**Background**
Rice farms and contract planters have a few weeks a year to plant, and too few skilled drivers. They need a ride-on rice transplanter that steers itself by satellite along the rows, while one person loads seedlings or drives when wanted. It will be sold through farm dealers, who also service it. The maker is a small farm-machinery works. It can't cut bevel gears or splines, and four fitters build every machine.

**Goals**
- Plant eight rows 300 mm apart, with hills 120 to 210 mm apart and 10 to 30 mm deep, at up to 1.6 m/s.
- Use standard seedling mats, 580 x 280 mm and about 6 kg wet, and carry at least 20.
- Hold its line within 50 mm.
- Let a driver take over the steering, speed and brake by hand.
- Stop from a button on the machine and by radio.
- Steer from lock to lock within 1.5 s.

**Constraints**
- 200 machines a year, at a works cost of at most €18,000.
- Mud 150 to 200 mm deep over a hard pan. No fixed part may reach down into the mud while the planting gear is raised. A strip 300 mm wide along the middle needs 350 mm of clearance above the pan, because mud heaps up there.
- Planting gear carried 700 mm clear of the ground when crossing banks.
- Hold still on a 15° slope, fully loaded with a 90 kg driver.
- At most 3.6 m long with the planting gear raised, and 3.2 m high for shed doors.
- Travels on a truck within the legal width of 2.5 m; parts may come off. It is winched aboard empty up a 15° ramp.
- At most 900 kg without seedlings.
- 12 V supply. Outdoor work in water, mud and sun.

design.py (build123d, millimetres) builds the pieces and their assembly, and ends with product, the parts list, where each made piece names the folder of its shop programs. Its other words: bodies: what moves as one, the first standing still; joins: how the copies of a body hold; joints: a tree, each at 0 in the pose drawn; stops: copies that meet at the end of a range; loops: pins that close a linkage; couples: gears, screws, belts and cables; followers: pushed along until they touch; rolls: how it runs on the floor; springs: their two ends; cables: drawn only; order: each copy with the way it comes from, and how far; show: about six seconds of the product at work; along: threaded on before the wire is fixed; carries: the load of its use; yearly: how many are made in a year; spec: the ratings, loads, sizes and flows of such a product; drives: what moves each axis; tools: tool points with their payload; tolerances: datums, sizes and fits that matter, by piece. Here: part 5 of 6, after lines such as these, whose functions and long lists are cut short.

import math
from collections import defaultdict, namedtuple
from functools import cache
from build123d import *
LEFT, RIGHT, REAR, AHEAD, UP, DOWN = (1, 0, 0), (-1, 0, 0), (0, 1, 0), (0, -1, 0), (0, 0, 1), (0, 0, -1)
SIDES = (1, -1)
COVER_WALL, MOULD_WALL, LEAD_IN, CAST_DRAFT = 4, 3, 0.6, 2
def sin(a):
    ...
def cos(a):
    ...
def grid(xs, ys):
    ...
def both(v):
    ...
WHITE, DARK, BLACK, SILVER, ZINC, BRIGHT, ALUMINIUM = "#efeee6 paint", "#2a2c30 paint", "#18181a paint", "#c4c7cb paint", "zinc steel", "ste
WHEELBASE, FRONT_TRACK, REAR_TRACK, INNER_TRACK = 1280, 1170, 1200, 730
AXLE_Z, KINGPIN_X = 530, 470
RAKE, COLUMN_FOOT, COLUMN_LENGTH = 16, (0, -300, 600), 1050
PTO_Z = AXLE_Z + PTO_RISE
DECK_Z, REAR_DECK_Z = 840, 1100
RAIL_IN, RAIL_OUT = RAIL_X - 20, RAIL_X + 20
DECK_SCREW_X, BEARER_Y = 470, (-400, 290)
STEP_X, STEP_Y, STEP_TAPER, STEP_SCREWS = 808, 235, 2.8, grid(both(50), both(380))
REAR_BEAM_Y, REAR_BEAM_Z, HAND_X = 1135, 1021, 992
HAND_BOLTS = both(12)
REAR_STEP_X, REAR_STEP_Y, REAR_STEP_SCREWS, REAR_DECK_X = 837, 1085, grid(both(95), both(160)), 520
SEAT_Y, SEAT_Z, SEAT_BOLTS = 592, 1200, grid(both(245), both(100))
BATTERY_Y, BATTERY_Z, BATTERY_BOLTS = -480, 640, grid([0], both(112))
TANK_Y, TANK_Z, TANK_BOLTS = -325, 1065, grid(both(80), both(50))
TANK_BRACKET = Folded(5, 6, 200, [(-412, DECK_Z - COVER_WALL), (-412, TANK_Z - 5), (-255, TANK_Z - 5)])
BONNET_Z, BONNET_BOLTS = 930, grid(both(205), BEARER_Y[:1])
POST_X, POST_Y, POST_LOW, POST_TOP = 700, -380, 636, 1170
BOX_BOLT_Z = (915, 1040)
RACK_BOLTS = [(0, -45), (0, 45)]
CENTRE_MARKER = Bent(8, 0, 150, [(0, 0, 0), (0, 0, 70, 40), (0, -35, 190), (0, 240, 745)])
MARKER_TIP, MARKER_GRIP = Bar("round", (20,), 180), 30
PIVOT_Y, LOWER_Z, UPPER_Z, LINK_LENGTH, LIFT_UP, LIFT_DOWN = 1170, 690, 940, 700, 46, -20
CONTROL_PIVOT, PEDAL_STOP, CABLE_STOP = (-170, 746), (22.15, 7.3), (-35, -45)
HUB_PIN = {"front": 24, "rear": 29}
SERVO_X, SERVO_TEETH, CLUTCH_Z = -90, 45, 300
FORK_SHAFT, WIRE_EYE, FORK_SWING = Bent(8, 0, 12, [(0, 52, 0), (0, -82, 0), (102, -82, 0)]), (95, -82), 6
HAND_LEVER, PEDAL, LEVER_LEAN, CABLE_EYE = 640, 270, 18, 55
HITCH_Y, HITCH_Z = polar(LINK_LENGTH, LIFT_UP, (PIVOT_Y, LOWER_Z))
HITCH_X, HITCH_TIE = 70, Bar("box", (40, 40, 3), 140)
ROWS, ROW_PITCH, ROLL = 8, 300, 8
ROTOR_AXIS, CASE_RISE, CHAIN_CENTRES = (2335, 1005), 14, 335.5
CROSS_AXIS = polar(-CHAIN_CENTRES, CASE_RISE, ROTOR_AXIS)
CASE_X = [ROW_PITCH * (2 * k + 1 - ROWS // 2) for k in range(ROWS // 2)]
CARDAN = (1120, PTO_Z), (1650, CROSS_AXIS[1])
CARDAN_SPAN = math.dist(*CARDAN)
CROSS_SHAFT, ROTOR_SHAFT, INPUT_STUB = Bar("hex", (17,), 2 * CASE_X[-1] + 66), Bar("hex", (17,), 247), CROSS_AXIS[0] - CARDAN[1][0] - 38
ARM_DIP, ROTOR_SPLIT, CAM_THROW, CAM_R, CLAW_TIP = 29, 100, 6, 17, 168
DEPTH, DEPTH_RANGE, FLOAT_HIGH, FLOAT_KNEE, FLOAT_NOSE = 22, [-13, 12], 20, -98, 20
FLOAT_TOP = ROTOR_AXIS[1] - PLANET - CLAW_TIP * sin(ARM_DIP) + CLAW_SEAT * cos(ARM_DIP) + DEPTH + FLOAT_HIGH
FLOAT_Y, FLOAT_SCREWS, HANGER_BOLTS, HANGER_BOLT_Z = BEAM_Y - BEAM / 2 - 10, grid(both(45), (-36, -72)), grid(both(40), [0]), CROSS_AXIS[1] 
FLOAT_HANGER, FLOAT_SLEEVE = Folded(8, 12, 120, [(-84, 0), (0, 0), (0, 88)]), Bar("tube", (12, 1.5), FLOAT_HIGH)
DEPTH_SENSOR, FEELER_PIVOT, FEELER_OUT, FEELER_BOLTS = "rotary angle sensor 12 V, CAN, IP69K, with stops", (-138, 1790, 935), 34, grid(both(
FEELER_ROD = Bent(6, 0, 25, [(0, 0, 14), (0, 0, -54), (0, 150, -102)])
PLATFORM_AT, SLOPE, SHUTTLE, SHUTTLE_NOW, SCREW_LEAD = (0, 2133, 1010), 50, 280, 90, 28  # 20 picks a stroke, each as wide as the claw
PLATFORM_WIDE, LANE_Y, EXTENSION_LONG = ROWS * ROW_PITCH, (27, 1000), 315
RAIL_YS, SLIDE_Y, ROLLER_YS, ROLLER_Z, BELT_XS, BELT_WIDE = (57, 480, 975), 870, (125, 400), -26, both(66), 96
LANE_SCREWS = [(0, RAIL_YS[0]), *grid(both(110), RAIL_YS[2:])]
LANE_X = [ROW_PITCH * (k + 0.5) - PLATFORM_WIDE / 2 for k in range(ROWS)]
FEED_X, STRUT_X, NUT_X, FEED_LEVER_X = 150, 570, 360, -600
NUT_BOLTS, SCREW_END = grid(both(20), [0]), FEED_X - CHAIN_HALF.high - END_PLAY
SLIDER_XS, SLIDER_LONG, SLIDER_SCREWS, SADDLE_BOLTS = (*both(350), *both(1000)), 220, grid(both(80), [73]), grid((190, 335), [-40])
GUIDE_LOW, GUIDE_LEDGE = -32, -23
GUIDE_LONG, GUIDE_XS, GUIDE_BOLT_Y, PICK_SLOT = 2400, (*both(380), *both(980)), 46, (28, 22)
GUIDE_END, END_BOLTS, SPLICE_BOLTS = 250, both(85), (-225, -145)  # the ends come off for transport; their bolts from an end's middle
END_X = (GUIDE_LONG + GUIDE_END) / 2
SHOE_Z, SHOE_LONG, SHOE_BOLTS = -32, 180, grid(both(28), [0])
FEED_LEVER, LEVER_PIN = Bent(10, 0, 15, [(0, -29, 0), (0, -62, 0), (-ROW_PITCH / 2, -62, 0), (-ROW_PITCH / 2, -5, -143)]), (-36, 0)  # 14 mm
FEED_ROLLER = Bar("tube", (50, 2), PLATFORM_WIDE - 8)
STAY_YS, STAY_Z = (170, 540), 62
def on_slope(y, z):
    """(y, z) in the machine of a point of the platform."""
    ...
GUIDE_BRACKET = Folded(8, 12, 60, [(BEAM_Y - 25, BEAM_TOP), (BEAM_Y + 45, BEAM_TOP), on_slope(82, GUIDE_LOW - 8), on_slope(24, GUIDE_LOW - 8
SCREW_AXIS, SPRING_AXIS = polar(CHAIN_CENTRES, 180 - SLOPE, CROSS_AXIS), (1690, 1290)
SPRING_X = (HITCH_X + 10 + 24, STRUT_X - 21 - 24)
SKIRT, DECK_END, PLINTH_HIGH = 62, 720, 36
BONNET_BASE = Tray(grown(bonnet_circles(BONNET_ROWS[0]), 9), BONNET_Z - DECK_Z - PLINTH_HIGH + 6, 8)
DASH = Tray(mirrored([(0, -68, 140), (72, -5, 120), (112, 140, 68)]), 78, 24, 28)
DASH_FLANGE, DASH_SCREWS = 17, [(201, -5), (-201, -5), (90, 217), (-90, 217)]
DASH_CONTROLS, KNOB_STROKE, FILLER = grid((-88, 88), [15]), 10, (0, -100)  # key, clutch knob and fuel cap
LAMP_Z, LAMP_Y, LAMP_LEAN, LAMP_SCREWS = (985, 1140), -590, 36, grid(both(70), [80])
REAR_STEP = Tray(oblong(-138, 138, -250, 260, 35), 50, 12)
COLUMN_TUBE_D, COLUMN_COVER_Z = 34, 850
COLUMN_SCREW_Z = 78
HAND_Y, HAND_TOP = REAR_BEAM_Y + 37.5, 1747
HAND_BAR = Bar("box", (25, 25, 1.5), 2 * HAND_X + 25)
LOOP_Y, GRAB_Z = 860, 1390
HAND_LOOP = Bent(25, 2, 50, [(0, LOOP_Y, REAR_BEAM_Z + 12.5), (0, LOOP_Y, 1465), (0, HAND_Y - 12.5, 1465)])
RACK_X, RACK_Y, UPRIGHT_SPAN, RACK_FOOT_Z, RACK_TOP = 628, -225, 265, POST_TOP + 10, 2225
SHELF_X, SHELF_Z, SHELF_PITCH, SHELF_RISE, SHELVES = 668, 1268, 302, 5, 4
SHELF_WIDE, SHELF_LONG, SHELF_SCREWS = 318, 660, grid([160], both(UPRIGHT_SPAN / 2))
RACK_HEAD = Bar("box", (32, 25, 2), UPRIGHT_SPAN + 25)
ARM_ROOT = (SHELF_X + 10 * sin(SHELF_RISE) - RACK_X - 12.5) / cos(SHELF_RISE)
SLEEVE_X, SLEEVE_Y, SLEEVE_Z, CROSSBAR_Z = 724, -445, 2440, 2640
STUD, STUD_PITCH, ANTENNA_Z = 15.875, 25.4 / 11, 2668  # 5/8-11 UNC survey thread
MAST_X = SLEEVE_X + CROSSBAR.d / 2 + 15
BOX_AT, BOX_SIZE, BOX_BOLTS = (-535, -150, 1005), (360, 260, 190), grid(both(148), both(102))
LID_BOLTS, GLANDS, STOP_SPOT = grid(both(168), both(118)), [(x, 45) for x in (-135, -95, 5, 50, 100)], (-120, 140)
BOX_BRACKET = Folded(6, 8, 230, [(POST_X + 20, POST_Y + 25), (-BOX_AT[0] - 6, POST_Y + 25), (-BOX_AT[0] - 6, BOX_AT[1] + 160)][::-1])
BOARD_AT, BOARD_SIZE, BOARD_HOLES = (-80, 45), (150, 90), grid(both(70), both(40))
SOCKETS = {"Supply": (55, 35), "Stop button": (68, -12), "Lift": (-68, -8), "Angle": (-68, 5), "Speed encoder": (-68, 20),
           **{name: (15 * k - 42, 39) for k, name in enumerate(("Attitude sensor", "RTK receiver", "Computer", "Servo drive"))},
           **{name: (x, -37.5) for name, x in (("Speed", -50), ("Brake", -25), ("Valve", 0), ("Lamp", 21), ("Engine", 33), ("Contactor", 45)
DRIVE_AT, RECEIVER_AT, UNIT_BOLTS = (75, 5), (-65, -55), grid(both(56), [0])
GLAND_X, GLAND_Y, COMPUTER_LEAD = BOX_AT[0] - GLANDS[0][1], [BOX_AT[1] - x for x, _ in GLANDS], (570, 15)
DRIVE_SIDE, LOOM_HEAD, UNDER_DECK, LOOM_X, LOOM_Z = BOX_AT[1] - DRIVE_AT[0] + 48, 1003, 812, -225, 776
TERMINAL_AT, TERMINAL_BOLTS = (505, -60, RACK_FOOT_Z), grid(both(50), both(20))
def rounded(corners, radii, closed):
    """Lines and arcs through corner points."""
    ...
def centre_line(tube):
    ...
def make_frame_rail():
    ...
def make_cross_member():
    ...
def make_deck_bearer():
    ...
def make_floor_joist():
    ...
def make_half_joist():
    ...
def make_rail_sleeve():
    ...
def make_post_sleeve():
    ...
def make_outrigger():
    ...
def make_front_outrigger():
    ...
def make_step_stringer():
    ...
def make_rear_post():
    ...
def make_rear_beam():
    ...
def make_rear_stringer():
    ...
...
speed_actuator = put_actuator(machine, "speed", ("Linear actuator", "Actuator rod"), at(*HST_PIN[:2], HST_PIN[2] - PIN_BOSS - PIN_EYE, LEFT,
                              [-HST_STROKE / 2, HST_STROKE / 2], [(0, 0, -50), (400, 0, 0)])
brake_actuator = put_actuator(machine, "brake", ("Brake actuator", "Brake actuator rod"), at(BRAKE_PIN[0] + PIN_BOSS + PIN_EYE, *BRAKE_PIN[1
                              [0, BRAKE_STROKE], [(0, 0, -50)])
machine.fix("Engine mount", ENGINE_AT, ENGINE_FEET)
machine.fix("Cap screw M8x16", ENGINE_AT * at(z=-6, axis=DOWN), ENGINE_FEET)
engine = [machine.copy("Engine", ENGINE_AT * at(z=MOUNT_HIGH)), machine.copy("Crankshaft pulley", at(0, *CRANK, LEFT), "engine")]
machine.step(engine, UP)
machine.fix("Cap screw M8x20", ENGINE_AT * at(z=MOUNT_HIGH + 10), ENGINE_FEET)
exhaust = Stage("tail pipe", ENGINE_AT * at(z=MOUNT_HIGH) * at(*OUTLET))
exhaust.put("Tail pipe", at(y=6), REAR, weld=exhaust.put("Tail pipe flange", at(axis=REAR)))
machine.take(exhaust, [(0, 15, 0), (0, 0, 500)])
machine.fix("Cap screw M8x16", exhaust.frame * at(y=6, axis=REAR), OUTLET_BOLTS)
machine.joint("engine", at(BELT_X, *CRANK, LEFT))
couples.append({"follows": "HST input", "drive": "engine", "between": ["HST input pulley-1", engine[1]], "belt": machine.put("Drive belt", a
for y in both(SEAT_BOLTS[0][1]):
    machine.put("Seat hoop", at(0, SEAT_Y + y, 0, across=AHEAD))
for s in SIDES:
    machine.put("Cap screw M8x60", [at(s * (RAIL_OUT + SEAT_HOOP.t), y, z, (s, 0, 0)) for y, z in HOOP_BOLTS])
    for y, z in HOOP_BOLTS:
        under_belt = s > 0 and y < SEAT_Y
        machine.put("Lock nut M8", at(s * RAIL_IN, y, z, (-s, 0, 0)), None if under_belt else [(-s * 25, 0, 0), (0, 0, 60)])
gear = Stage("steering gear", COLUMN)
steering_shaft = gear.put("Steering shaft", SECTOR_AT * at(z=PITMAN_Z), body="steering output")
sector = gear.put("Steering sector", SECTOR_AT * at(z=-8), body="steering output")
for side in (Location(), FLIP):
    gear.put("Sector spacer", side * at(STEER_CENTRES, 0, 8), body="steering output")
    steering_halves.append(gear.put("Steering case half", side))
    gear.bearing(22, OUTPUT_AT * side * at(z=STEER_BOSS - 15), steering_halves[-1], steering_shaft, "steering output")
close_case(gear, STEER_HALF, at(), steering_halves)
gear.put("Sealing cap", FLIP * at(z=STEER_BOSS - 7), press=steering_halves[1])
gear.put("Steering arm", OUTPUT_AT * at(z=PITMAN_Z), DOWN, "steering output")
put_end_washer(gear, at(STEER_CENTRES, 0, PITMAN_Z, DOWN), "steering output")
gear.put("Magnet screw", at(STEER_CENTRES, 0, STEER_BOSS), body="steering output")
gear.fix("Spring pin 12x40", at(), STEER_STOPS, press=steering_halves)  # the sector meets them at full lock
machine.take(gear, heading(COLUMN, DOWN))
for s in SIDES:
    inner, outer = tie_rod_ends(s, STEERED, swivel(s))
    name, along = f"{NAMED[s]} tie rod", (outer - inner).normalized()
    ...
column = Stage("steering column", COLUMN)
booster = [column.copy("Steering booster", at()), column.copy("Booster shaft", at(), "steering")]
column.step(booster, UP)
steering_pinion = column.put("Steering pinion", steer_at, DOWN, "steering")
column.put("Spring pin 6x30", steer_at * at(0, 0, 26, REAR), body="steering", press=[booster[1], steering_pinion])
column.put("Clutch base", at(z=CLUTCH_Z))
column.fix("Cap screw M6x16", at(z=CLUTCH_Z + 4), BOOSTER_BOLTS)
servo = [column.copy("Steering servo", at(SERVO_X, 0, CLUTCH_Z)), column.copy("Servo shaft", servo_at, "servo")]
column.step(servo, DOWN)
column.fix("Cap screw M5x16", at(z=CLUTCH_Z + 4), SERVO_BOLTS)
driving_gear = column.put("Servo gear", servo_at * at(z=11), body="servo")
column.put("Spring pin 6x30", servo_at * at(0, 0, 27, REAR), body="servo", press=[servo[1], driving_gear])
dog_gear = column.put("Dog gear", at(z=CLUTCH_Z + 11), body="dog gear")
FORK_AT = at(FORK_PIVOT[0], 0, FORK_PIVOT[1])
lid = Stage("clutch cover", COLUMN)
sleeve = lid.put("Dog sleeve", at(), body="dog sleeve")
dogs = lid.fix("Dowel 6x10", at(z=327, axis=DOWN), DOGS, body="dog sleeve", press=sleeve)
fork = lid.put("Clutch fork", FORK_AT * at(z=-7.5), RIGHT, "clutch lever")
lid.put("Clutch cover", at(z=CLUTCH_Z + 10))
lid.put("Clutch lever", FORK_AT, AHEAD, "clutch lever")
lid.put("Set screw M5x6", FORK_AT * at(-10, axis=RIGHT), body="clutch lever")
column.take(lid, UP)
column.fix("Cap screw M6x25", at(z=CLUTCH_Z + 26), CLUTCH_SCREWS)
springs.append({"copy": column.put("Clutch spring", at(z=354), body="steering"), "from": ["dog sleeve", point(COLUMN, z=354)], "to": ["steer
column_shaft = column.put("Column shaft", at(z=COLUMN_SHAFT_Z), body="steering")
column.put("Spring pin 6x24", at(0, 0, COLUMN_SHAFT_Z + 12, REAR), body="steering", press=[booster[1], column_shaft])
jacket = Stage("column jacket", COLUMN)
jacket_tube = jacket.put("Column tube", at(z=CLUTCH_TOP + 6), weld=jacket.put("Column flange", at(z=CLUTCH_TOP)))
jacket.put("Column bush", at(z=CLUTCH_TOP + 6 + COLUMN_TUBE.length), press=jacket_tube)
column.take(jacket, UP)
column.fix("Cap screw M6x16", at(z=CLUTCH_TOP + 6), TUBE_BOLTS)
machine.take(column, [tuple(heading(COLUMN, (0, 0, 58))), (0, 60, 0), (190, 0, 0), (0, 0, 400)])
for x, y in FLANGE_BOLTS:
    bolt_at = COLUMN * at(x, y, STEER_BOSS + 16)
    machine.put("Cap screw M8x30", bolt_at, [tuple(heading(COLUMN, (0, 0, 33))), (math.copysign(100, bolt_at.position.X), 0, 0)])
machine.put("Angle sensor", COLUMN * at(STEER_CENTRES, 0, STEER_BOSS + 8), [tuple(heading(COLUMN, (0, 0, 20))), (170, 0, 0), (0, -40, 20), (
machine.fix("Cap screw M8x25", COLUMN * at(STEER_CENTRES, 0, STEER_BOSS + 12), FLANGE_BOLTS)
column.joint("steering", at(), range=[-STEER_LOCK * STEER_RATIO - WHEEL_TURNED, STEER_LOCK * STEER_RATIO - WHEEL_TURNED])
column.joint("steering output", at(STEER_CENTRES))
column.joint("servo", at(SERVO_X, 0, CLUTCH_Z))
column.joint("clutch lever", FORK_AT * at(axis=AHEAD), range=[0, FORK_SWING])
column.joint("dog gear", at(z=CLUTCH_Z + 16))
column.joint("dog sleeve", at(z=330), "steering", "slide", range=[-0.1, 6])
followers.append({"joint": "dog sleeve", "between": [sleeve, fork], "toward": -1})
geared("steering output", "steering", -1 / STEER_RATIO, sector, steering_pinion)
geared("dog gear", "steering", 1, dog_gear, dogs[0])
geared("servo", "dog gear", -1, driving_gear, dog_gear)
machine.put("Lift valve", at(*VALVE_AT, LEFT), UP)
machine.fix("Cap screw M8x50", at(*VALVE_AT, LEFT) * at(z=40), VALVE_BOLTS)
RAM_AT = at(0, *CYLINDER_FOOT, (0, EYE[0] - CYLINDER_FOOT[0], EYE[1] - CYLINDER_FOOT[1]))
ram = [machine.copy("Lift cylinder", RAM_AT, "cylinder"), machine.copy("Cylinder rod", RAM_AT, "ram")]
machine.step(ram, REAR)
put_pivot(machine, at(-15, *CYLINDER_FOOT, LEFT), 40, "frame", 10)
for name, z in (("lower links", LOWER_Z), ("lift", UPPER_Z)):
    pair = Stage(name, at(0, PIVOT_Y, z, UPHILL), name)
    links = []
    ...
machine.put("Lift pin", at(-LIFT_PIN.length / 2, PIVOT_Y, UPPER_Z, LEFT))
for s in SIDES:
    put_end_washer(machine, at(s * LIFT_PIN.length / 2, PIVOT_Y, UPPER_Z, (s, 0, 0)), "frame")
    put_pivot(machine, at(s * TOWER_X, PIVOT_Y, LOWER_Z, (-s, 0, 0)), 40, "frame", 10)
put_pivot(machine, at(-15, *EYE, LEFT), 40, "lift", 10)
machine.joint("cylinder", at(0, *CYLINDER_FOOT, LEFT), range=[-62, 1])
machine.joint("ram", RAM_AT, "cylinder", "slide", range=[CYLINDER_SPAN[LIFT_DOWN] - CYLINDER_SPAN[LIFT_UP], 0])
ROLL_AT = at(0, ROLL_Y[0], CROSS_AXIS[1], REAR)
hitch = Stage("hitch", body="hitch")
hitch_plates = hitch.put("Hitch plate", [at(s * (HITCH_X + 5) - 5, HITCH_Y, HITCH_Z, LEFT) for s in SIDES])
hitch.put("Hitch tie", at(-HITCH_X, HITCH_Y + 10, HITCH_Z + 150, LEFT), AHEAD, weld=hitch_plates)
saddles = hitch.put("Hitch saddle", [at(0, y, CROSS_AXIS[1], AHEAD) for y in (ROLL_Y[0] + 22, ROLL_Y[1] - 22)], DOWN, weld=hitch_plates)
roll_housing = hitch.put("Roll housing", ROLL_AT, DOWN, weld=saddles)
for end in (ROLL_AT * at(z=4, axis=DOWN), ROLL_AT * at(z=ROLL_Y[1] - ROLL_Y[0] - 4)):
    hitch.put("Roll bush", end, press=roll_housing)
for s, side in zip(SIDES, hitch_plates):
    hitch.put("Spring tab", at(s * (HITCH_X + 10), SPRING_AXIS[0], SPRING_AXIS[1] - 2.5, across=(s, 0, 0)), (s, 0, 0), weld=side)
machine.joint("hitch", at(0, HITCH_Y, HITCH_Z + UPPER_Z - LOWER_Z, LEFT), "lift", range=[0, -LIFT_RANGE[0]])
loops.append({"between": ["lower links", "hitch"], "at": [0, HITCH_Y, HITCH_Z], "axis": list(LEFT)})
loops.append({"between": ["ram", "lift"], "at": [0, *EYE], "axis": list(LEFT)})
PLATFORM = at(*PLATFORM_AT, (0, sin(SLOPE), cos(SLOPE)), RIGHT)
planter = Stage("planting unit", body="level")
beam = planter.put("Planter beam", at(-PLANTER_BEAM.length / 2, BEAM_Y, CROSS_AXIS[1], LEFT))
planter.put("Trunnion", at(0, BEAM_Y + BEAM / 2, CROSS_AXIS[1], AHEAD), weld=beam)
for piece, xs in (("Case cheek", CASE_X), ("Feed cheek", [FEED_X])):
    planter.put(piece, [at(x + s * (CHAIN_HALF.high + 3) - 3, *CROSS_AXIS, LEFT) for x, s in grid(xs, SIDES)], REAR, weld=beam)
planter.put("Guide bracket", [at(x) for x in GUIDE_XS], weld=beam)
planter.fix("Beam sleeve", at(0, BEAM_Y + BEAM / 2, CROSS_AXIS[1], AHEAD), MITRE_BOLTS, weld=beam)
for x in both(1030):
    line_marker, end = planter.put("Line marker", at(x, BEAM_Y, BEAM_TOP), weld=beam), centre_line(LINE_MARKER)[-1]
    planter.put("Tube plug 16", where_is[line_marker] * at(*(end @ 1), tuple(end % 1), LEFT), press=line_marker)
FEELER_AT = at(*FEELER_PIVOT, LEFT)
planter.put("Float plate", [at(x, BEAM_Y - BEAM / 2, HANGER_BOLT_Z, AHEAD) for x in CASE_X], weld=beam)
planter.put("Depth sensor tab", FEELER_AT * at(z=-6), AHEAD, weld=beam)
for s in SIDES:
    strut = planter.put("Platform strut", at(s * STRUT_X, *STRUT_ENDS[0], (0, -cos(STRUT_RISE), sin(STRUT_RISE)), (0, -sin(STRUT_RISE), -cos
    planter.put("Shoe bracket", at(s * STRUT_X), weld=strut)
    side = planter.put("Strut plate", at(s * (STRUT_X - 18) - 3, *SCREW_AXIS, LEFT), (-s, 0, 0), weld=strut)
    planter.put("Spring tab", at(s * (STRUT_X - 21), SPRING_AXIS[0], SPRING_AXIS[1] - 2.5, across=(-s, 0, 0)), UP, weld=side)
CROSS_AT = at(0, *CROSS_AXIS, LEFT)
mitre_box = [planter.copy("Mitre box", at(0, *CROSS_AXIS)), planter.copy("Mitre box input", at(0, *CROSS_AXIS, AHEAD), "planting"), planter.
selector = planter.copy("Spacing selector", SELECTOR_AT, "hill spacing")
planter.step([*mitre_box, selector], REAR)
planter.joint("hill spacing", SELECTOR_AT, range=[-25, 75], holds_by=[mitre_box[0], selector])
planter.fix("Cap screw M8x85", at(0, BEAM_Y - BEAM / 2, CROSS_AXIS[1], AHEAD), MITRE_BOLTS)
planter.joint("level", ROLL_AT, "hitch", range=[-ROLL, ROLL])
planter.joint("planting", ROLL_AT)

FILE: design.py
planter.joint("cross shaft", CROSS_AT)
stops += [{"joint": "level", "at": -s * ROLL, "between": [beam, side]} for s, side in zip(SIDES, hitch_plates)]
geared("cross shaft", "planting", -1, mitre_box[2], mitre_box[1], unit=True)
SCREW_AT = at(0, *SCREW_AXIS, LEFT, UP)
feed_case = chain_case(planter, at(FEED_X, *CROSS_AXIS, LEFT) * Rot(Z=180 - SLOPE), "shuttle screw", ("Shuttle screw-1", SCREW_AT), UP)

rotor_shaft_at = [at(x, *ROTOR_AXIS, LEFT) * Rot(Z=ARM_DIP) for x in CASE_X]
for k, x in enumerate(CASE_X):
    chain_case(planter, at(x, *CROSS_AXIS, LEFT) * Rot(Z=CASE_RISE), f"rotor {k + 1}", (f"Rotor shaft-{k + 1}", rotor_shaft_at[k]), REAR)
    planter.put("Rotor shaft", rotor_shaft_at[k] * at(z=-ROTOR_SHAFT.length / 2), body=f"rotor {k + 1}")
feed_cams = planter.put("Feed cam", [CROSS_AT * at(z=FEED_LEVER_X + x) * Rot(Z=180 * (x > 0)) for x in both(SHUTTLE / 2)], UP, "cross shaft")  # 12.5 turns a stroke
planter.put("Cross shaft", CROSS_AT * at(z=-CROSS_SHAFT.length / 2), body="cross shaft")
for side in (Location(), FLIP):
    put_end_washer(planter, CROSS_AT * side * at(z=CROSS_SHAFT.length / 2), "cross shaft")
planter.put("Set screw M6x8", [where_is[cam] * at(0, -16.5, 0, AHEAD) for cam in feed_cams], body="cross shaft")
shuttle = [feed_case.copy("Shuttle screw", SCREW_AT, "shuttle screw"), feed_case.copy("Shuttle nut", SCREW_AT * at(z=NUT_X + SHUTTLE_NOW), "shuttle")]
feed_case.step(shuttle, LEFT)
put_end_washer(planter, SCREW_AT * at(z=SCREW_END, axis=DOWN), "shuttle screw")
feed_case.put("Screw bearing", at(STRUT_X - 29, *SCREW_AXIS, LEFT))
screw_down_plastic(planter, at(STRUT_X - 29, *SCREW_AXIS, RIGHT), [(y, -z) for y, z in screw_bearing_bolts()])
claws = []
for k, x in enumerate(CASE_X):
    for s, side in ((-1, FLIP), (1, Location())):
        rotary_case(planter, at(x, *ROTOR_AXIS, LEFT) * Rot(Z=CASE_RISE) * side, s, f"rotor {k + 1}", 2 * k + 1 + (s > 0))
for k, x in enumerate(CASE_X):
    ski = Stage(f"float {k + 1}", at(x, FLOAT_Y, FLOAT_TOP), f"float {k + 1}")
    hanger = ski.put("Float hanger", at())
    ski.put("Float", at(), DOWN)
    for piece, z in (("Float sleeve", 0), ("Wide washer M8", FLOAT_HIGH), ("Button screw M8x30", FLOAT_HIGH + 2)):
        ski.put(piece, [at(*spot, -z, DOWN) for spot in FLOAT_SCREWS])
    planter.take(ski, DOWN)
    clamps = planter.fix("Cap screw M8x16", at(x, FLOAT_Y - FLOAT_HANGER.t, HANGER_BOLT_Z, AHEAD), HANGER_BOLTS)
    planter.joint(ski.name, at(x, FLOAT_Y, HANGER_BOLT_Z), kind="slide", range=DEPTH_RANGE, holds_by=[clamps[0], hanger])
planter.step([planter.copy("Depth sensor", FEELER_AT), planter.copy("Depth sensor hub", FEELER_AT, "feeler")], AHEAD)
planter.fix("Cap screw M6x12", FEELER_AT * at(z=6), FEELER_BOLTS)
feeler, heel = Stage("feeler", at(*point(FEELER_AT, z=FEELER_OUT)), "feeler"), centre_line(FEELER_ROD)[-1]
feeler.put("Feeler skid", at(*(heel @ 1), tuple(Vector(LEFT).cross(heel % 1)), LEFT) * at(z=-4.5), DOWN, weld=feeler.put("Feeler rod", at()))
planter.take(feeler, DOWN)
planter.put("Set screw M5x6", FEELER_AT * at(z=FEELER_OUT + 9), body="feeler")
planter.joint("feeler", FEELER_AT, range=[0, 14], holds_by="load")
planter.put("Guide rail", PLATFORM, heading(PLATFORM, REAR))
planter.fix("Cap screw M6x16", PLATFORM * at(0, GUIDE_BOLT_Y, GUIDE_LOW - GUIDE_BRACKET.t, DOWN), grid(GUIDE_XS, [0]))
for s in SIDES:
    under = PLATFORM * at(s * END_X, GUIDE_BOLT_Y, GUIDE_LOW, DOWN, (s, 0, 0))
    planter.put("Guide splice", under)
    planter.put("Guide rail end", PLATFORM * at(s * END_X))
    planter.fix("Cap screw M6x14", under * at(z=6), grid(SPLICE_BOLTS + END_BOLTS, [0]))

# Seedling platform
table = Stage("platform", PLATFORM * at(-SHUTTLE_NOW), "shuttle")
EDGE = PLATFORM_WIDE / 2
cross_rails = [table.put(piece, at(-EDGE, y, -10, LEFT, AHEAD), UP) for piece, y in zip(("Lower rail", "Middle rail", "Top rail"), RAIL_YS)]
cross_rails.append(table.put("Slide rail", at(-EDGE, SLIDE_Y, 0, LEFT), UP))
for s in SIDES:
    table.put("Slide shoe", at(SHUTTLE_NOW + s * STRUT_X, SLIDE_Y, 0, LEFT), (s, 0, 0), "level")
    table.put("Platform side", at(s * (EDGE + 2.5) - 2.5, axis=LEFT), (s, 0, 0), weld=cross_rails)
table.put("Platform rib", at(-3, axis=LEFT), DOWN, weld=[cross_rails[k] for k in (0, 1, 3)])
table.put("Shuttle bracket", table.frame.inverse() * at(NUT_X + SHUTTLE_NOW, SCREW_AXIS[0] + 26, SCREW_AXIS[1], AHEAD), DOWN, weld=cross_rails[1])
table.put("Roller saddle", at(3, axis=LEFT))
screw_down_plastic(table, at(11, axis=LEFT), SADDLE_BOLTS)
table.put("Platform slider", [at(x) for x in SLIDER_XS], DOWN)
table.put(COVER_SCREW, [at(x + dx, y, GUIDE_LEDGE, DOWN) for x, (dx, y) in grid(SLIDER_XS, SLIDER_SCREWS)])
feed, rollers = Stage("feed belts", table.frame, "shuttle"), []
for name, y in zip(("feed roller", "idle roller"), ROLLER_YS):
    rollers.append(feed.put("Feed roller", at(-FEED_ROLLER.length / 2, y, ROLLER_Z, LEFT), body=name))
    for s in SIDES:
        feed.put("Roller plug", at(s * FEED_ROLLER.length / 2, y, ROLLER_Z, (s, 0, 0)), body=name, glue=rollers[-1])
    feed.joint(name, at(0, y, ROLLER_Z, LEFT))
RATCHET_AT = at(FEED_LEVER_X + ROW_PITCH / 2 + SHUTTLE_NOW, *on_slope(ROLLER_YS[0], ROLLER_Z))
on_roller = table.frame.inverse() * RATCHET_AT
ratchet = [feed.copy("Feed ratchet hub", on_roller * at(axis=LEFT), "feed roller", glue=rollers[0]), feed.copy("Feed ratchet ring", on_roller * at(axis=LEFT), "feed lever")]
feed.step(ratchet, LEFT)
feed_lever = feed.put("Feed lever", on_roller, heading(on_roller, AHEAD), "feed lever")
feed.put("Spring pin 4x14", on_roller * at(0, *LEVER_PIN, LEFT), body="feed lever", press=[ratchet[1], feed_lever])
feed.joint("feed lever", on_roller * at(axis=RIGHT), range=[0, 30])
followers.append({"joint": "feed lever", "between": [feed_lever, *feed_cams], "toward": -1})
feed_belts = feed.put("Feed belt", [at(x + dx - BELT_WIDE / 2, axis=LEFT) for x, dx in grid(LANE_X, BELT_XS)], "wound")
couples.append({"follows": "idle roller", "drive": "feed roller", "between": rollers[::-1], "belt": feed_belts[0]})
table.take(feed, [(0, 0, 60), (0, 130, 0), (0, 0, 150)])
for (name, y), s in grid(zip(("feed roller", "idle roller"), ROLLER_YS), SIDES):
    table.put("Shoulder screw 10x6", at(s * (EDGE - 0.3), y, ROLLER_Z, (s, 0, 0)), body=name)
lanes = table.fix("Lane", at(), grid(LANE_X, [0]))
table.fix("Lane extension", at(0, RAIL_YS[2] - 25, MOULD_WALL), grid(LANE_X, [0]))
table.put(COVER_SCREW, [at(x + dx, y, MOULD_WALL + 4 * bool(dx)) for x, (dx, y) in grid(LANE_X, LANE_SCREWS)])
stay = Stage("mat stay", table.frame, "shuttle")
stay_bars = stay.put("Stay bar", [at(-EDGE, y, STAY_Z, LEFT) for y in STAY_YS])
stay.put("Stay wire", [at(x + dx, 0, STAY_Z - 9.96) for x, dx in grid(LANE_X, BELT_XS)], DOWN, weld=stay_bars)
table.take(stay, UP)
for s in SIDES:
    table.put("Cap screw M6x16", [at(s * (EDGE + 5), y, STAY_Z, (s, 0, 0)) for y in STAY_YS])
planter.take(table, [tuple(heading(PLATFORM, (0, 0, 15))), (0, 0, 400)])
planter.fix(COVER_SCREW, PLATFORM * at(0, SLIDE_Y, SHOE_Z - 5, DOWN), [(x + dx, 0) for x in both(STRUT_X) for dx, _ in SHOE_BOLTS])
planter.fix("Cap screw M6x45", where_is[shuttle[1]] * at(y=18, axis=REAR), NUT_BOLTS, body="shuttle")
planter.joint("shuttle", at(NUT_X + SHUTTLE_NOW, *SCREW_AXIS, LEFT), kind="slide", range=[-SHUTTLE / 2 - SHUTTLE_NOW, SHUTTLE / 2 - SHUTTLE_NOW])
geared("shuttle", "shuttle screw", -SCREW_LEAD / 360, shuttle[1], shuttle[0], unit=True)
planter.take(hitch, [(0, -200, 0)])
planter.put("Roll collar", ROLL_AT * at(z=-16.2), AHEAD)
for s in SIDES:
    planter.put("Set screw M8x10", ROLL_AT * at(0, s * 34.975, -8.2, (0, s, 0)))
    spring = planter.put("Roll spring", at(s * SPRING_X[0], *SPRING_AXIS, (s, 0, 0)), AHEAD, "hitch")
    springs.append({"copy": spring, "from": ["hitch", [s * SPRING_X[0], *SPRING_AXIS]], "to": ["level", [s * SPRING_X[1], *SPRING_AXIS]]})

# Cardan shaft: two Hooke's joints and a sliding hexagon, whose halves meet as the planting unit is hitched
FRONT_CROSS, REAR_CROSS = at(0, *CARDAN[0], AHEAD), at(0, *CARDAN[1], REAR)
CARDAN_AT = at(0, *CARDAN[0], tuple(REAR_CROSS.position - FRONT_CROSS.position))
machine.step([machine.copy("Cardan yoke", FRONT_CROSS, "planting shaft", press=planting_clutch[1]), machine.copy("Cardan cross", CARDAN_AT, "front cross"),
              machine.copy("Cardan tube", CARDAN_AT * Rot(Z=90), "cardan tube")], REAR)
planter.step([planter.copy("Cardan yoke", REAR_CROSS, "planting", press=mitre_box[1]), planter.copy("Cardan cross", CARDAN_AT * at(z=CARDAN_SPAN), "rear cross"),
              planter.copy("Cardan bar", CARDAN_AT * at(z=CARDAN_SPAN, axis=DOWN, across=REAR), "cardan bar")], AHEAD)
machine.take(planter, [tuple(heading(CARDAN_AT, (0, 0, 450)))])
for s, z in grid(SIDES, (HITCH_Z, HITCH_Z + UPPER_Z - LOWER_Z)):
    put_pivot(machine, at(s * (HITCH_X + 10), HITCH_Y, z, (s, 0, 0)), 40, "hitch", 10, [(0, -50, 0)])
machine.joint("front cross", CARDAN_AT * at(axis=LEFT), "planting shaft", range=[-63, 17])
machine.joint("cardan tube", CARDAN_AT * at(axis=REAR), "front cross", range=[-40, 40])
machine.joint("cardan bar", CARDAN_AT, "cardan tube", "slide", range=[-1, 300])
machine.joint("rear cross", CARDAN_AT * at(z=CARDAN_SPAN, axis=REAR), "cardan bar", range=[-40, 40])
loops += [{"between": ["rear cross", "planting"], "at": point(REAR_CROSS, x), "axis": list(LEFT)} for x in both(25)]

wheels = []
for s in SIDES:
    for kind, piece, x, count in (("front", "Front", FRONT_TRACK / 2, 4), ("rear", "Inner", INNER_TRACK / 2, 3), ("rear", "Rear", REAR_TRACK / 2, 3)):
        name, front = f"{NAMED[s]} {kind} wheel", kind == "front"
        shaft_at = where_is[wheel_shaft[name]]
        shaft_x = KINGPIN_X + (shaft_at.position - Vector(s * KINGPIN_X, 0, 0)).dot(Vector(heading(shaft_at)))
        wheel = Stage(f"{NAMED[s]} {piece.lower()} wheel", shaft_at * at(z=x - shaft_x), name)
        centre = wheel.put("Front hub" if front else "Rear hub", at())
        web = wheel.put("Front wheel disc" if front else "Rear wheel web", at(z=12.5), weld=centre)
        spokes = wheel.put(f"{piece} spoke", [Rot(Z=360 * (k + 0.5) / count) * at(25 if front else 33, axis=LEFT) for k in range(count)], DOWN, weld=[centre, web])
        rim = wheel.put(f"{piece} rim", at(), weld=spokes)
        tyre = wheel.put(f"{piece} tyre", at(across=heading(wheel.frame.inverse(), DOWN)), "poured", overmould=rim)
        machine.take(wheel, heading(shaft_at))
        machine.put("Spring pin 8x50" if front else "Spring pin 10x65", wheel.frame * at(0, 0, HUB_PIN[kind], REAR), [tuple(heading(wheel.frame, (0, 140, 0)))], name, press=[centre, wheel_shaft[name]])
        wheels += [[name, tyre]] * (piece != "Inner")

# Decks and covers
machine.put("Battery", at(0, BATTERY_Y, BATTERY_Z, across=AHEAD), AHEAD)
machine.fix("Cap screw M6x14", at(0, BATTERY_Y, BATTERY_Z + 8, across=AHEAD), BATTERY_BOLTS)
OVER_COLUMN = [(0, 0, 300), (0, 170, 600)]
deck = machine.put("Deck", at(z=DECK_Z - SKIRT), OVER_COLUMN)
machine.fix(COVER_SCREW, at(z=DECK_Z), grid(both(DECK_SCREW_X), BEARER_Y))
machine.put("Floor mat", at(z=DECK_Z), OVER_COLUMN, glue=deck)
machine.put("Bonnet plinth", at(z=DECK_Z), [(0, 0, 230), OVER_COLUMN[1]], glue=deck)
for s in SIDES:
    step = machine.put("Side step", STEP_AT[s] * at(z=-SKIRT))
    machine.fix(COVER_SCREW, STEP_AT[s], STEP_SCREWS)
    machine.put("Step mat", STEP_AT[s], glue=step)
    machine.put("Rear step", at(s * REAR_STEP_X, REAR_STEP_Y, REAR_DECK_Z - REAR_STEP.high))
    machine.fix(COVER_SCREW, at(s * REAR_STEP_X, REAR_STEP_Y, REAR_DECK_Z), REAR_STEP_SCREWS)
machine.put("Rear deck", at(), [(0, 0, 400)])
machine.fix(COVER_SCREW, at(z=REAR_DECK_Z), rear_deck_screws())
machine.put("Engine cover", at(0, SEAT_Y, DECK_Z))
machine.fix("Seat spacer", at(0, SEAT_Y, SEAT_Z - COVER_WALL), SEAT_BOLTS)
machine.put("Seat", at(0, SEAT_Y, SEAT_Z))
machine.fix("Cap screw M8x20", at(0, SEAT_Y, SEAT_Z + 5), SEAT_BOLTS)
machine.put("Bonnet base", at(z=BONNET_Z - BONNET_BASE.high), [(0, 0, 200), OVER_COLUMN[1]])
machine.put("Fuel tank", at(0, TANK_Y, TANK_Z))
machine.fix("Cap screw M6x14", at(0, TANK_Y, TANK_Z - TANK_BRACKET.t, DOWN), TANK_BOLTS, way=[(0, 0, -17), (0, 40, 0)])
bonnet = Stage("bonnet")
bonnet.put("Bonnet", at())
bonnet.put("Headlamp", at(), [(0, -160, 0)])
bonnet.fix(COVER_SCREW, LAMP_BACK.location * at(z=-COVER_WALL, axis=DOWN, across=RIGHT), LAMP_SCREWS)
machine.take(bonnet, heading(COLUMN))
for x, y in BONNET_BOLTS:
    for piece, z in (("End washer", 0), ("Cap screw M8x25", 3)):
        machine.put(piece, at(x, y, BONNET_Z + COVER_WALL + z), [(0, 0, 40), (-x / 5, 220, 0), (-x / 3, 0, 80), (0, 0, 400)])
machine.fix("Rivet nut", DASH_PLANE.location, DASH_SCREWS, crimp="Bonnet-1")
DASH_FOOT = DASH_PLANE.offset(1).location
KEY_AT, KNOB_AT = (DASH_FOOT * at(*spot, DASH.high) for spot in DASH_CONTROLS)
dash = Stage("dash")
dash.put("Dash panel", DASH_FOOT)
dash.put("Key switch", KEY_AT)
knob = [dash.copy("Clutch knob guide", KNOB_AT), dash.copy("Clutch knob", KNOB_AT, "clutch knob")]
dash.step(knob, heading(KNOB_AT))
dash.put("Panel nut", [place * at(z=-COVER_WALL, axis=DOWN) for place in (KEY_AT, KNOB_AT)])
dash.joint("clutch knob", KNOB_AT, kind="slide", range=[0, KNOB_STROKE], holds_by=knob)  # pulled and locked for steering by hand
couples.append({"follows": "clutch lever", "drive": "clutch knob", "ratio": FORK_SWING / KNOB_STROKE, "cable": True})
machine.take(dash, heading(COLUMN))
machine.fix("Cap screw M5x16", DASH_FOOT * at(z=COVER_WALL), DASH_SCREWS)
machine.put("Column cover", COLUMN * at(z=COLUMN_COVER_Z))
machine.put(COVER_SCREW, COLUMN * at(COLUMN_TUBE_D / 2 + 16, 0, COLUMN_COVER_Z + COLUMN_SCREW_Z, LEFT), [tuple(heading(COLUMN, (45, 0, 0)))])
steering_wheel = machine.put("Steering wheel", COLUMN * at(z=COLUMN_LENGTH), body="steering")
machine.put("Spring pin 6x60", COLUMN * at(0, 0, COLUMN_LENGTH - 76, REAR), body="steering", press=[steering_wheel, "Column shaft-1"])
marker = machine.put("Centre marker", MARKER_AT)
machine.put("Set screw M5x6", MARKER_AT * at(10, 0, 30, LEFT))
marker_end = centre_line(CENTRE_MARKER)[-1]
MARKER_TIP_AT = MARKER_AT * at(*(marker_end @ 1), tuple(marker_end % 1), LEFT) * at(z=-MARKER_GRIP)
machine.put("Spring pin 3x20", MARKER_TIP_AT * at(z=MARKER_GRIP / 2, axis=LEFT), press=[marker, machine.put("Marker tip", MARKER_TIP_AT)])

for s, piece, lever, ratio in ((1, "Hand lever", "speed lever", 0.5), (-1, "Brake pedal", "brake lever", 1)):
    name, pivot, pad = piece.lower(), at(s * (RAIL_IN - 20.05) - 5, *CONTROL_PIVOT, LEFT), at(s * (RAIL_IN - 15), *CONTROL_PIVOT, (-s, 0, 0))
    control = Stage(name, pivot, name)
    arm = control.put(piece, at())
    if s > 0:
        control.put("Lever grip", Rot(Z=-LEVER_LEAN) * at(0, HAND_LEVER, 5, REAR), press=arm)
    else:
        control.put("Pedal pad", Rot(Z=-LEVER_LEAN) * at(0, PEDAL, 5, REAR), weld=arm)
        machine.put("Spring pin 6x24", pad * at(*PEDAL_STOP, -2), press="Pivot pad-2")
    machine.take(control, [(0, 0, 100), (0, 20, 0), (0, 0, 450)] if s > 0 else UP)
    machine.put("Thrust washer", pad * at(z=10.65))
    machine.put("Shoulder screw 10x12", pad)
    machine.joint(name, pivot)
    couples.append({"follows": name, "drive": lever, "ratio": ratio, "cable": True})

# Hand rail
hand_rail = Stage("hand rail")
hand_posts = hand_rail.put("Hand post", [at(s * HAND_X, HAND_Y, REAR_BEAM_Z - 25) for s in SIDES])
hand_rail.put("Hand bar", at(-HAND_BAR.length / 2, HAND_Y, HAND_TOP - 12.5, LEFT), UP, weld=hand_posts)
for s, post in zip(SIDES, hand_posts):
    hand_rail.fix("Hand post sleeve", at(s * HAND_X, HAND_Y - 12.5, REAR_BEAM_Z, REAR), grid([0], HAND_BOLTS), weld=post)
    loop = hand_rail.put("Hand loop", at(s * HAND_X), AHEAD, weld=post)
    hand_rail.put("Tube plug 25", at(s * HAND_X, *HAND_LOOP.path[0][1:], DOWN), press=loop)
    hand_rail.put("Grab rail", at(s * (HAND_X - 12.5), LOOP_Y, across=(-s, 0, 0)), AHEAD, weld=loop)
    hand_rail.put("Toe rail", at(s * HAND_X, LOOP_Y + 12.5, REAR_DECK_Z + 50, REAR), (s, 0, 0), weld=[post, loop])
machine.take(hand_rail, UP)
machine.fix("Cap screw M8x90", at(0, HAND_Y + 12.5, REAR_BEAM_Z, REAR), grid(both(HAND_X), HAND_BOLTS))
machine.fix("Lock nut M8", at(0, REAR_BEAM_Y - 25, REAR_BEAM_Z, AHEAD), grid(both(HAND_X), HAND_BOLTS))

# Racks and crossbar
shelves = []

for s in SIDES:
    rack = Stage(f"{NAMED[s]} rack")
    foot = rack.put("Rack foot", at(s * POST_X, POST_Y, RACK_FOOT_Z + 5 - 5 * s, (0, 0, s), (s, 0, 0)), UP)
    uprights = rack.put("Rack upright", [at(s * RACK_X, RACK_Y + s * y, RACK_FOOT_Z + 10) for y in both(UPRIGHT_SPAN / 2)], weld=foot)
    head = rack.put("Rack head", at(s * RACK_X, RACK_Y - RACK_HEAD.length / 2, RACK_TOP + 12.5, REAR), UP, weld=uprights)
    rack.put("Rack plate", at(s * RACK_X - 1.5, RACK_Y, 1765, LEFT), weld=uprights)
    crank = rack.put("Rack crank", at(s * RACK_X, RACK_Y, across=(s * (SLEEVE_X - RACK_X), SLEEVE_Y - RACK_Y, 0)), weld=head)
    rack.put("Crossbar sleeve", at(s * SLEEVE_X, SLEEVE_Y, SLEEVE_Z, across=REAR), weld=crank)
    tiers = [at(s * SHELF_X, RACK_Y, SHELF_Z + k * SHELF_PITCH, (-s * sin(SHELF_RISE), 0, cos(SHELF_RISE)), (s * cos(SHELF_RISE), 0, sin(SHELF_RISE))) for k in range(SHELVES)]
    for y, upright in zip(both(UPRIGHT_SPAN / 2), uprights):
        rack.put("Shelf arm", [tier * at(-ARM_ROOT, y, -10, LEFT, UP) for tier in tiers], weld=upright)
    if s > 0:
        rack.put("Terminal plate", at(*TERMINAL_AT) * at(z=-6), DOWN, weld=foot)
    machine.take(rack, UP)
    machine.fix("Cap screw M10x20", at(s * POST_X, POST_Y, RACK_FOOT_Z + 10), RACK_BOLTS)
    for tier in tiers:
        shelves.append(machine.put("Shelf", tier))
        machine.fix(COVER_SCREW, tier * at(z=MOULD_WALL), SHELF_SCREWS, way=[(0, 0, 80)])
        machine.put("Seedling mat", tier * at(SHELF_SCREWS[0][0], 0, MOULD_WALL), [(0, 0, 60), (s * 500, 0, 0)], rests=shelves[-1])
gantry = Stage("crossbar")
crossbar = gantry.put("Crossbar", at(0, SLEEVE_Y))
for s in SIDES:
    gantry.put("Antenna mast", at(s * MAST_X, SLEEVE_Y, ANTENNA_Z), weld=crossbar)
gantry.put("GNSS antenna", [at(s * MAST_X, SLEEVE_Y, ANTENNA_Z) for s in SIDES])
machine.take(gantry, UP)
machine.fix("Cap screw M8x45", at(0, SLEEVE_Y - 17, SLEEVE_Z + 72, AHEAD), grid(both(SLEEVE_X), [0]))
machine.fix("Lock nut M8", at(0, SLEEVE_Y + 17, SLEEVE_Z + 72, REAR), grid(both(SLEEVE_X), [0]))

# Electronics
BOX = at(*BOX_AT, RIGHT, AHEAD)
machine.put("Box bracket", at(0, 0, BOX_AT[2], REAR, DOWN))
machine.put("Cap screw M8x70", [at(-POST_X, POST_Y - 25, z, AHEAD) for z in BOX_BOLT_Z])
machine.put("Lock nut M8", [at(-POST_X, POST_Y + 25 + BOX_BRACKET.t, z, REAR) for z in BOX_BOLT_Z])
box = Stage("control box", BOX)
box.put("Control box", at())
for piece, spot in (("Servo drive", DRIVE_AT), ("RTK receiver", RECEIVER_AT)):
    box.put(piece, at(*spot, 16))
    box.fix("Cap screw M5x16", at(*spot, 20), UNIT_BOLTS)
box.put("Controller board", at(*BOARD_AT, 16))
box.fix("Cap screw M3x8", at(*BOARD_AT, 17.6), BOARD_HOLES)
machine.take(box, RIGHT)
machine.fix("Sealing washer", BOX * at(z=2), BOX_BOLTS)
machine.fix("Cap screw M6x10", BOX * at(z=4), BOX_BOLTS)
STOP_AT = BOX * at(STOP_SPOT[0], BOX_SIZE[1] / 2, STOP_SPOT[1], REAR)
machine.put("Emergency stop button", STOP_AT, [(0, 0, 48)])
machine.put("Stop button nut", STOP_AT * at(z=-2, axis=DOWN), [(0, 0, -48)])
machine.put("Control box lid", BOX * at(z=BOX_SIZE[2]))
machine.fix("Cap screw M5x16", BOX * at(z=BOX_SIZE[2] + 3), LID_BOLTS)
machine.put("Computer", at(*TERMINAL_AT), RIGHT)
machine.fix("Cap screw M6x16", at(*TERMINAL_AT) * at(z=-6, axis=DOWN), TERMINAL_BOLTS, way=[(0, 0, -60)])
machine.put("Radio modem", at(*TERMINAL_AT) * at(-25, 0, 245))
machine.fix("Cap screw M5x16", at(*TERMINAL_AT) * at(-25, 0, 249), UNIT_BOLTS)


def cable(d, *corners, finish="black rubber", ends=("frame", "frame"), clipped=()):
    """Straight runs and bends of three diameters through the corners. clipped: the bodies that carry the first bends."""
    line = rounded(corners, [3.1 * d] * len(corners), False)
    marks = [(line[0], 0), *[(edge, 1) for edge in line]]
    owners = [ends[0], *[body for body in clipped for _ in SIDES], *["frame"] * (len(marks) - 2 - 2 * len(clipped)), ends[1]]
    return {"d": d, "finish": finish, "through": [[body, [round(v, 1) for v in edge @ f], [round(v, 3) for v in edge % f]] for body, (edge, f) in zip(owners, marks)]}


def from_socket(name, x):
    """The first two corners of a lead that is plugged into the board."""
    plug = point(BOX * at(*BOARD_AT, 17.6), *SOCKETS[name])
    return plug, (x, *plug[1:])


def loom(trunk, branches):
    """Leads that run side by side from their sockets along a trunk, and then part; a bare number is the y where one does."""
    leads = []
    for k, (name, branch) in enumerate(branches.items()):
        lane = [Vector(p) + Vector(k % 3 - 1, k // 3 - 1, (k + k // 3) % 3 - 1) * 5 for p in trunk]
        start = from_socket(name, lane[0].X)
        over_gland = math.dist(start[1], lane[0]) < 20
        leads.append(cable(4.8, *start, *lane[over_gland:], *[(lane[-1].X, p, lane[-1].Z) if isinstance(p, int) else p for p in branch],
                           ends=("frame", "cylinder" if name == "Lift" else "frame")))
    return leads


def antenna_lead(s):
    mast = [(620, -62, 778), (620, -110, 784), (620, -230, 784), (630, -325, 755), (671, -361, 755), (671, -361, 1135), (590, -361, 1160), (590, -361, 1215), (612, -358, 1260), (612, -358, 2180), (600, -358, 2210),
            (600, -358, 2280), (700, -412, 2500), (MAST_X, SLEEVE_Y + 42, 2560), (MAST_X, SLEEVE_Y + 42, ANTENNA_Z + 10)]
    y, z = GLAND_Y[1] + 3 * s, UNDER_DECK + 14 * s
    return cable(5, (GLAND_X, y, 910), (GLAND_X, y, z), *[(560, y, z)] * (s > 0), *[(s * x, y, z) for x, y, z in mast])


def battery_leads(s):
    """From one terminal to the control box, and to the engine's starter and generator."""
    top, lane = (s * 75, BATTERY_Y - 25, BATTERY_Z + 175), 4.5 * s
    return [cable(8, top, (*top[:2], 856 + lane), (-140 + lane, -450, 856 + lane), (-140 + lane, -340, 856 + lane), (-150 + lane, -280 + lane, UNDER_DECK), (-400, -280 + lane, UNDER_DECK),
                  (GLAND_X, GLAND_Y[3] + lane, UNDER_DECK), (GLAND_X, GLAND_Y[3] + lane, 925), finish="red rubber" if s > 0 else "black rubber"),
            cable(8, top, (*top[:2], 856 - lane), (140 + lane, -450, 856 - lane), (140 + lane, -340, 856 - lane), (200 + lane, -250, LOOM_Z), (200 + lane, 410, LOOM_Z), (110, 475 + lane, 905 + 2 * lane),
                  (40, 475 + lane, 905 + 2 * lane), finish="red rubber" if s > 0 else "black rubber")]


# Supply: the battery (12 V 45 Ah) and the engine's generator (14 V 60 A) feed the starter and, through an 80 A fuse, the control box by 16 mm2 leads.
#   The key switch has one lead to the main relay in the servo drive, and one to the starter's solenoid.
#   12 V 45 A: servo drive, behind its contactor; one hybrid cable takes phases and encoder to the steering servo.
#   12 V 20 A: controller board, from the main relay, behind its own fuse. 5 V 0.3 A and 3.3 V 0.1 A are made on the board.
# Outputs of the board: an H-bridge each for speed actuator, brake actuator and lift valve (4 A); a MOSFET each for planting clutch (3 A),
#   headlamp (4.2 A), engine run relay and the drive's contactor.
# Inputs: the potentiometers of both actuators, valve and cylinder, the steering angle encoder and the HST's speed encoder, each by its own lead.
# CAN and 12 V join the board with servo drive, RTK receiver, attitude sensor and computer; the depth sensor hangs on the attitude sensor, the radio modem on the computer.
# Stop circuit: the button's contact feeds run relay, contactor and clutch, so that it stops engine, steering and planting; the board then sets the brake.
# Each lead but the battery's has its return among its cores. Ties hold leads and hoses to the frame
cables = [
    *battery_leads(1), *battery_leads(-1), antenna_lead(1), antenna_lead(-1),
    cable(10, (GLAND_X, GLAND_Y[4], 925), (GLAND_X, GLAND_Y[4], UNDER_DECK), (-400, -330, UNDER_DECK), (-200, -348, UNDER_DECK), point(COLUMN, SERVO_X, 110, 140), point(COLUMN, SERVO_X, 44, 140)),
    *loom([(GLAND_X, GLAND_Y[0], LOOM_HEAD), (GLAND_X, GLAND_Y[0], UNDER_DECK), (LOOM_X, GLAND_Y[0], UNDER_DECK), (LOOM_X, 30, LOOM_Z)], {
        "Attitude sensor": [220, (-159, 220, 772)],
        "Brake": [325, (-231, 325, 629)],
        "Speed encoder": [345, (90, 345, 720), (90, 345, 590), (130, 335, 590), (130, 301, 590)],
        "Speed": [422, (-80, 422, 745), (-80, 426, 653.5)],
        "Engine": [455, (-170, 475, 905), (-110, 475, 905)],
        "Valve": [870, (-230, 900, 805)],
        "Clutch": [950, (-100, 950, PTO_Z), (-48, 950, PTO_Z)],
        "Lift": [935, (-85, 985, 820), (-85, 1070, 870), (-70, 1170, 900), point(RAM_AT, -60, 0, 70), point(RAM_AT, -33, 0, 70)]}),
    *loom([(GLAND_X, GLAND_Y[2], LOOM_HEAD), (GLAND_X, GLAND_Y[2], UNDER_DECK), (-400, -240, UNDER_DECK), (-170, -240, UNDER_DECK)], {
        "Lamp": [(-162, -300, 850), (-160, -440, 1002), point(LAMP_BACK.location, 0, 80, -70), point(LAMP_BACK.location, 0, 80)],
        "Angle": [(-100, -160, 700), point(COLUMN, 170, 0, 120), point(COLUMN, 170, 0, 68)],
        "Computer": [(-120, -125, 785), (-100, -69, 785), (-40, -69, UNDER_DECK), (480, -69, UNDER_DECK), (*COMPUTER_LEAD, UNDER_DECK), (*COMPUTER_LEAD, 1210), (COMPUTER_LEAD[0], -10, 1210)]}),
    cable(4, *from_socket("Stop button", -600), (-675, -30, 1065), (-675, -30, 1090)),
    cable(8, *from_socket("Supply", -610), (-610, DRIVE_SIDE, 1085)),
    cable(4, *from_socket("Servo drive", -630), (-630, DRIVE_SIDE, 1070)),
    cable(4, *from_socket("Contactor", -615), (-615, DRIVE_SIDE, 1012)),
    cable(5, *from_socket("RTK receiver", -595), (-595, -60, 990)),
    cable(5, (540, -5, 1400), (540, 30, 1400), (500, 30, 1470), (500, -25, 1470)),  # radio modem
    cable(5, point(KEY_AT, z=-40), (-92, -190, 1300), (-110, -190, 860), (-170, -312, 827), (-400, -312, 827), (GLAND_X + 5, GLAND_Y[4] + 5, 827), (GLAND_X + 5, GLAND_Y[4] + 5, 925)),
    cable(5, point(KEY_AT, z=-40), (-86, -184, 1300), (-100, -184, 780), (-186, -60, 775), (-186, 430, 775), (-160, 470, 890), (-110, 470, 890)),
    cable(5, (-124, 1790, 955), (-124, 1790, 1000), (-150, 1690, 1120), (-150, 1625, 1160), (-124, 1560, 1094), (-124, 1260, 783), (-170, 1225, 700), (-180, 1140, 660), (-185, 480, 690),
          (-130, 300, 740), (-130, 275, 772), (-130, 248, 772), ends=("level", "frame"), clipped=("level", "hitch", *["lower links"] * 3)),  # depth sensor
    # Hoses: pump, booster, lift valve, cylinder and return; fuel
    cable(12, (185, 160, 676.5), (185, 160, 735), (160, -120, 740), point(COLUMN, 125, -20, 210), point(COLUMN, 58, -20, 210)),
    cable(12, point(COLUMN, 58, 20, 210), point(COLUMN, 115, 20, 210), (-195, -110, 756), (-195, 815, 756), (-125, 865, 860), (-210, 865, 860)),
    cable(12, (-210, 915, 860), (-150, 915, 860), (-60, 930, 820), (95, 1000, 820), (95, 1070, 870), (90, 1150, 885), point(RAM_AT, 95, 0, 70), point(RAM_AT, 44, 0, 70), ends=("frame", "cylinder")),
    cable(12, (-210, 890, 825), (-110, 880, 815), (-100, 840, 640), (190, 600, 560), (190, 301, 590)),
    cable(9, (110, -280, TANK_Z), (110, -280, 900), (170, -200, 790), (170, 250, 770), (170, 390, 770), (-60, 420, 1050), (-60, 500, 1050)),
    # Pull wires of pedal and clutch knob, and the hand lever's push-pull cable, whose sheath ends in the two stops
    cable(3, (-240, -139, 794), (-216, 88, 643), finish=BRIGHT, ends=("brake pedal", "brake lever")),
    cable(2, point(KNOB_AT, z=-34 - KNOB_STROKE), point(COLUMN * FORK_AT, *WIRE_EYE, 3.5), finish=BRIGHT, ends=("clutch knob", "clutch lever")),
    cable(6, (240, -193.5, 639), (245, -120, 651), (245, 100, 651), (330, 200, 651), (330, 310, 651), (179.5, 310, 651), ends=("hand lever", "speed lever")),
]

if __name__ == "__main__":
    assembly = Compound(children=[
        *copies("Frame rail", make_frame_rail()),  # Frame rail
        *copies("Cross member", make_cross_member()),  # Cross member
        *copies("Deck bearer", make_deck_bearer()),  # Deck bearer
        *copies("Floor joist", make_floor_joist()),  # Floor joist
        *copies("Half joist", make_half_joist()),  # Half joist
        *copies("Rail sleeve", make_rail_sleeve()),  # Rail sleeve
        *copies("Post sleeve", make_post_sleeve()),  # Post sleeve
        *copies("Outrigger", make_outrigger()),  # Outrigger
        *copies("Front outrigger", make_front_outrigger()),  # Front outrigger
        *copies("Step stringer", make_step_stringer()),  # Step stringer
        *copies("Rear post", make_rear_post()),  # Rear post
        *copies("Rear beam", make_rear_beam()),  # Rear beam
        *copies("Rear stringer", make_rear_stringer()),  # Rear stringer
        *copies("Ladder side", make_ladder_side()),  # Ladder side
        *copies("Ladder rung", make_ladder_rung()),  # Ladder rung
        *copies("Stirrup", make_stirrup()),  # Stirrup
        *copies("Stirrup tread", make_stirrup_tread()),  # Stirrup tread
        *copies("Pivot pad", make_pivot_pad()),  # Pivot pad
        *copies("Actuator boss", make_actuator_boss()),  # Actuator boss
        *copies("Cable stop", make_cable_stop()),  # Cable stop
        *copies("Axle post", make_axle_post()),  # Axle post
        *copies("Axle foot", make_axle_foot()),  # Axle foot
        *copies("Axle hanger", make_axle_hanger()),  # Axle hanger
        *copies("Engine plate", make_engine_plate()),  # Engine plate
        *copies("Seat hoop", make_seat_hoop()),  # Seat hoop
        *copies("Battery tray", make_battery_tray()),  # Battery tray
        *copies("Tank bracket", make_tank_bracket()),  # Tank bracket
        *copies("Bonnet post", make_bonnet_post()),  # Bonnet post
        *copies("Sensor plate", make_sensor_plate()),  # Sensor plate
        *copies("Steering bracket", make_steering_bracket()),  # Steering bracket
        *copies("Clutch bracket", make_clutch_bracket()),  # Clutch bracket
        *copies("HST bracket", make_hst_bracket()),  # HST bracket
        *copies("Brake bracket", make_brake_bracket()),  # Brake bracket
        *copies("Valve plate", make_valve_plate()),  # Valve plate
        *copies("Tower plate", make_tower_plate()),  # Tower plate
        *copies("Tower stub", make_tower_stub()),  # Tower stub
        *copies("Cylinder beam", make_cylinder_beam()),  # Cylinder beam
        *copies("Cylinder lug", make_cylinder_lug()),  # Cylinder lug
        *copies("Cylinder nut lug", make_cylinder_nut_lug()),  # Cylinder nut lug
        *copies("Rack beam", make_rack_beam()),  # Rack beam
        *copies("Rack post", make_rack_post()),  # Rack post
        *copies("Post brace", make_post_brace()),  # Post brace
        *copies("Post cap", make_post_cap()),  # Post cap
        *copies("Post housing", make_post_housing()),  # Post housing
        *copies("Guard plate", make_guard_plate()),  # Guard plate
        *copies("Guard tube", make_guard_tube()),  # Guard tube
        *copies("Guard hoop", make_guard_hoop()),  # Guard hoop
        *copies("Tow eye", make_tow_eye()),  # Tow eye
        *copies("Marker socket", make_marker_socket()),  # Marker socket
        *copies("Centre marker", make_centre_marker()),  # Centre marker
        *copies("Marker tip", make_marker_tip()),  # Marker tip
        *copies("Bearing 17 outer ring", make_bearing_17_outer_ring()),  # Bearing 17 outer ring
        *copies("Bearing 17 inner ring", make_bearing_17_inner_ring()),  # Bearing 17 inner ring
        *copies("Bearing 22 outer ring", make_bearing_22_outer_ring()),  # Bearing 22 outer ring
        *copies("Bearing 22 inner ring", make_bearing_22_inner_ring()),  # Bearing 22 inner ring
        *copies("Bearing 38 outer ring", make_bearing_38_outer_ring()),  # Bearing 38 outer ring
        *copies("Bearing 38 inner ring", make_bearing_38_inner_ring()),  # Bearing 38 inner ring
        *copies("Bearing 6806 outer ring", make_bearing_6806_outer_ring()),  # Bearing 6806 outer ring
        *copies("Bearing 6806 inner ring", make_bearing_6806_inner_ring()),  # Bearing 6806 inner ring
        *copies("Bearing 6913 outer ring", make_bearing_6913_outer_ring()),  # Bearing 6913 outer ring
        *copies("Bearing 6913 inner ring", make_bearing_6913_inner_ring()),  # Bearing 6913 inner ring
        *copies("Sealing cap", make_sealing_cap()),  # Sealing cap
        *copies("Deep sealing cap", make_deep_sealing_cap()),  # Deep sealing cap
        *copies("Mitre gear", make_mitre_gear()),  # Mitre gear
        *copies("Bevel pinion", make_bevel_pinion()),  # Bevel pinion
        *copies("Crown wheel", make_crown_wheel()),  # Crown wheel
        *copies("Pinion", make_pinion()),  # Pinion
        *copies("Reduction gear", make_reduction_gear()),  # Reduction gear
        *copies("Axle gear", make_axle_gear()),  # Axle gear
        *copies("Final gear", make_final_gear()),  # Final gear
        *copies("Differential", make_differential()),  # Differential
        *copies("Rear differential", make_rear_differential()),  # Rear differential
        *copies("Mitre spacer", make_mitre_spacer()),  # Mitre spacer
        *copies("Gear spacer", make_gear_spacer()),  # Gear spacer
        *copies("Crown spacer", make_crown_spacer()),  # Crown spacer
        *copies("Wheel spacer", make_wheel_spacer()),  # Wheel spacer
        *copies("Axle washer", make_axle_washer()),  # Axle washer
        *copies("Gearbox shaft", make_gearbox_shaft()),  # Gearbox shaft
        *copies("Brake shaft", make_brake_shaft()),  # Brake shaft
        *copies("Half shaft", make_half_shaft()),  # Half shaft
        *copies("Kingpin shaft", make_kingpin_shaft()),  # Kingpin shaft
        *copies("Front wheel shaft", make_front_wheel_shaft()),  # Front wheel shaft
        *copies("Propeller shaft", make_propeller_shaft()),  # Propeller shaft
        *copies("Planting shaft", make_planting_shaft()),  # Planting shaft
        *copies("Rear half shaft", make_rear_half_shaft()),  # Rear half shaft
        *copies("Rear wheel shaft", make_rear_wheel_shaft()),  # Rear wheel shaft
        *copies("Gearbox case", make_gearbox_case()),  # Gearbox case
        *copies("Gearbox cover", make_gearbox_cover()),  # Gearbox cover
        *copies("Bearing carrier", make_bearing_carrier()),  # Bearing carrier
        *copies("Rear axle case", make_rear_axle_case()),  # Rear axle case
        *copies("Rear axle cover", make_rear_axle_cover()),  # Rear axle cover
        *copies("Final drive half", make_final_drive_half()),  # Final drive half
        *copies("Front axle tube", make_front_axle_tube()),  # Front axle tube
        *copies("Rear axle tube", make_rear_axle_tube()),  # Rear axle tube
        *copies("Kingpin head", make_kingpin_head()),  # Kingpin head
        *copies("Kingpin cap", make_kingpin_cap()),  # Kingpin cap
        *copies("Swivel spacer", make_swivel_spacer()),  # Swivel spacer
        *copies("Circlip", make_circlip()),  # Circlip
        *copies("Knuckle", make_knuckle()),  # Knuckle
        *copies("Knuckle cover", make_knuckle_cover()),  # Knuckle cover
        *copies("Knuckle arm", make_knuckle_arm()),  # Knuckle arm
        *copies("Front hub", make_front_hub()),  # Front hub
        *copies("Rear hub", make_rear_hub()),  # Rear hub
        *copies("Front wheel disc", make_front_wheel_disc()),  # Front wheel disc
        *copies("Rear wheel web", make_rear_wheel_web()),  # Rear wheel web
        *copies("Front spoke", make_front_spoke()),  # Front spoke
        *copies("Rear spoke", make_rear_spoke()),  # Rear spoke
        *copies("Inner spoke", make_inner_spoke()),  # Inner spoke
        *copies("Front rim", make_front_rim()),  # Front rim
        *copies("Rear rim", make_rear_rim()),  # Rear rim
        *copies("Inner rim", make_inner_rim()),  # Inner rim
        *copies("Front tyre", make_front_tyre()),  # Front tyre
        *copies("Rear tyre", make_rear_tyre()),  # Rear tyre
        *copies("Inner tyre", make_inner_tyre()),  # Inner tyre
        *copies("Steering case half", make_steering_case_half()),  # Steering case half
        *copies("Steering pinion", make_steering_pinion()),  # Steering pinion
        *copies("Steering sector", make_steering_sector()),  # Steering sector
        *copies("Steering shaft", make_steering_shaft()),  # Steering shaft
        *copies("Magnet screw", make_magnet_screw()),  # Magnet screw
        *copies("Sector spacer", make_sector_spacer()),  # Sector spacer
        *copies("Steering arm", make_steering_arm()),  # Steering arm
        *copies("End washer", make_end_washer()),  # End washer
        *copies("Angle sensor", make_angle_sensor()),  # Angle sensor
        *copies("Tie rod", make_tie_rod()),  # Tie rod
        *copies("Rod end ball", make_rod_end_ball()),  # Rod end ball
        *copies("Rod end", make_rod_end()),  # Rod end
        *copies("Steering booster", make_steering_booster()),  # Steering booster
        *copies("Booster shaft", make_booster_shaft()),  # Booster shaft
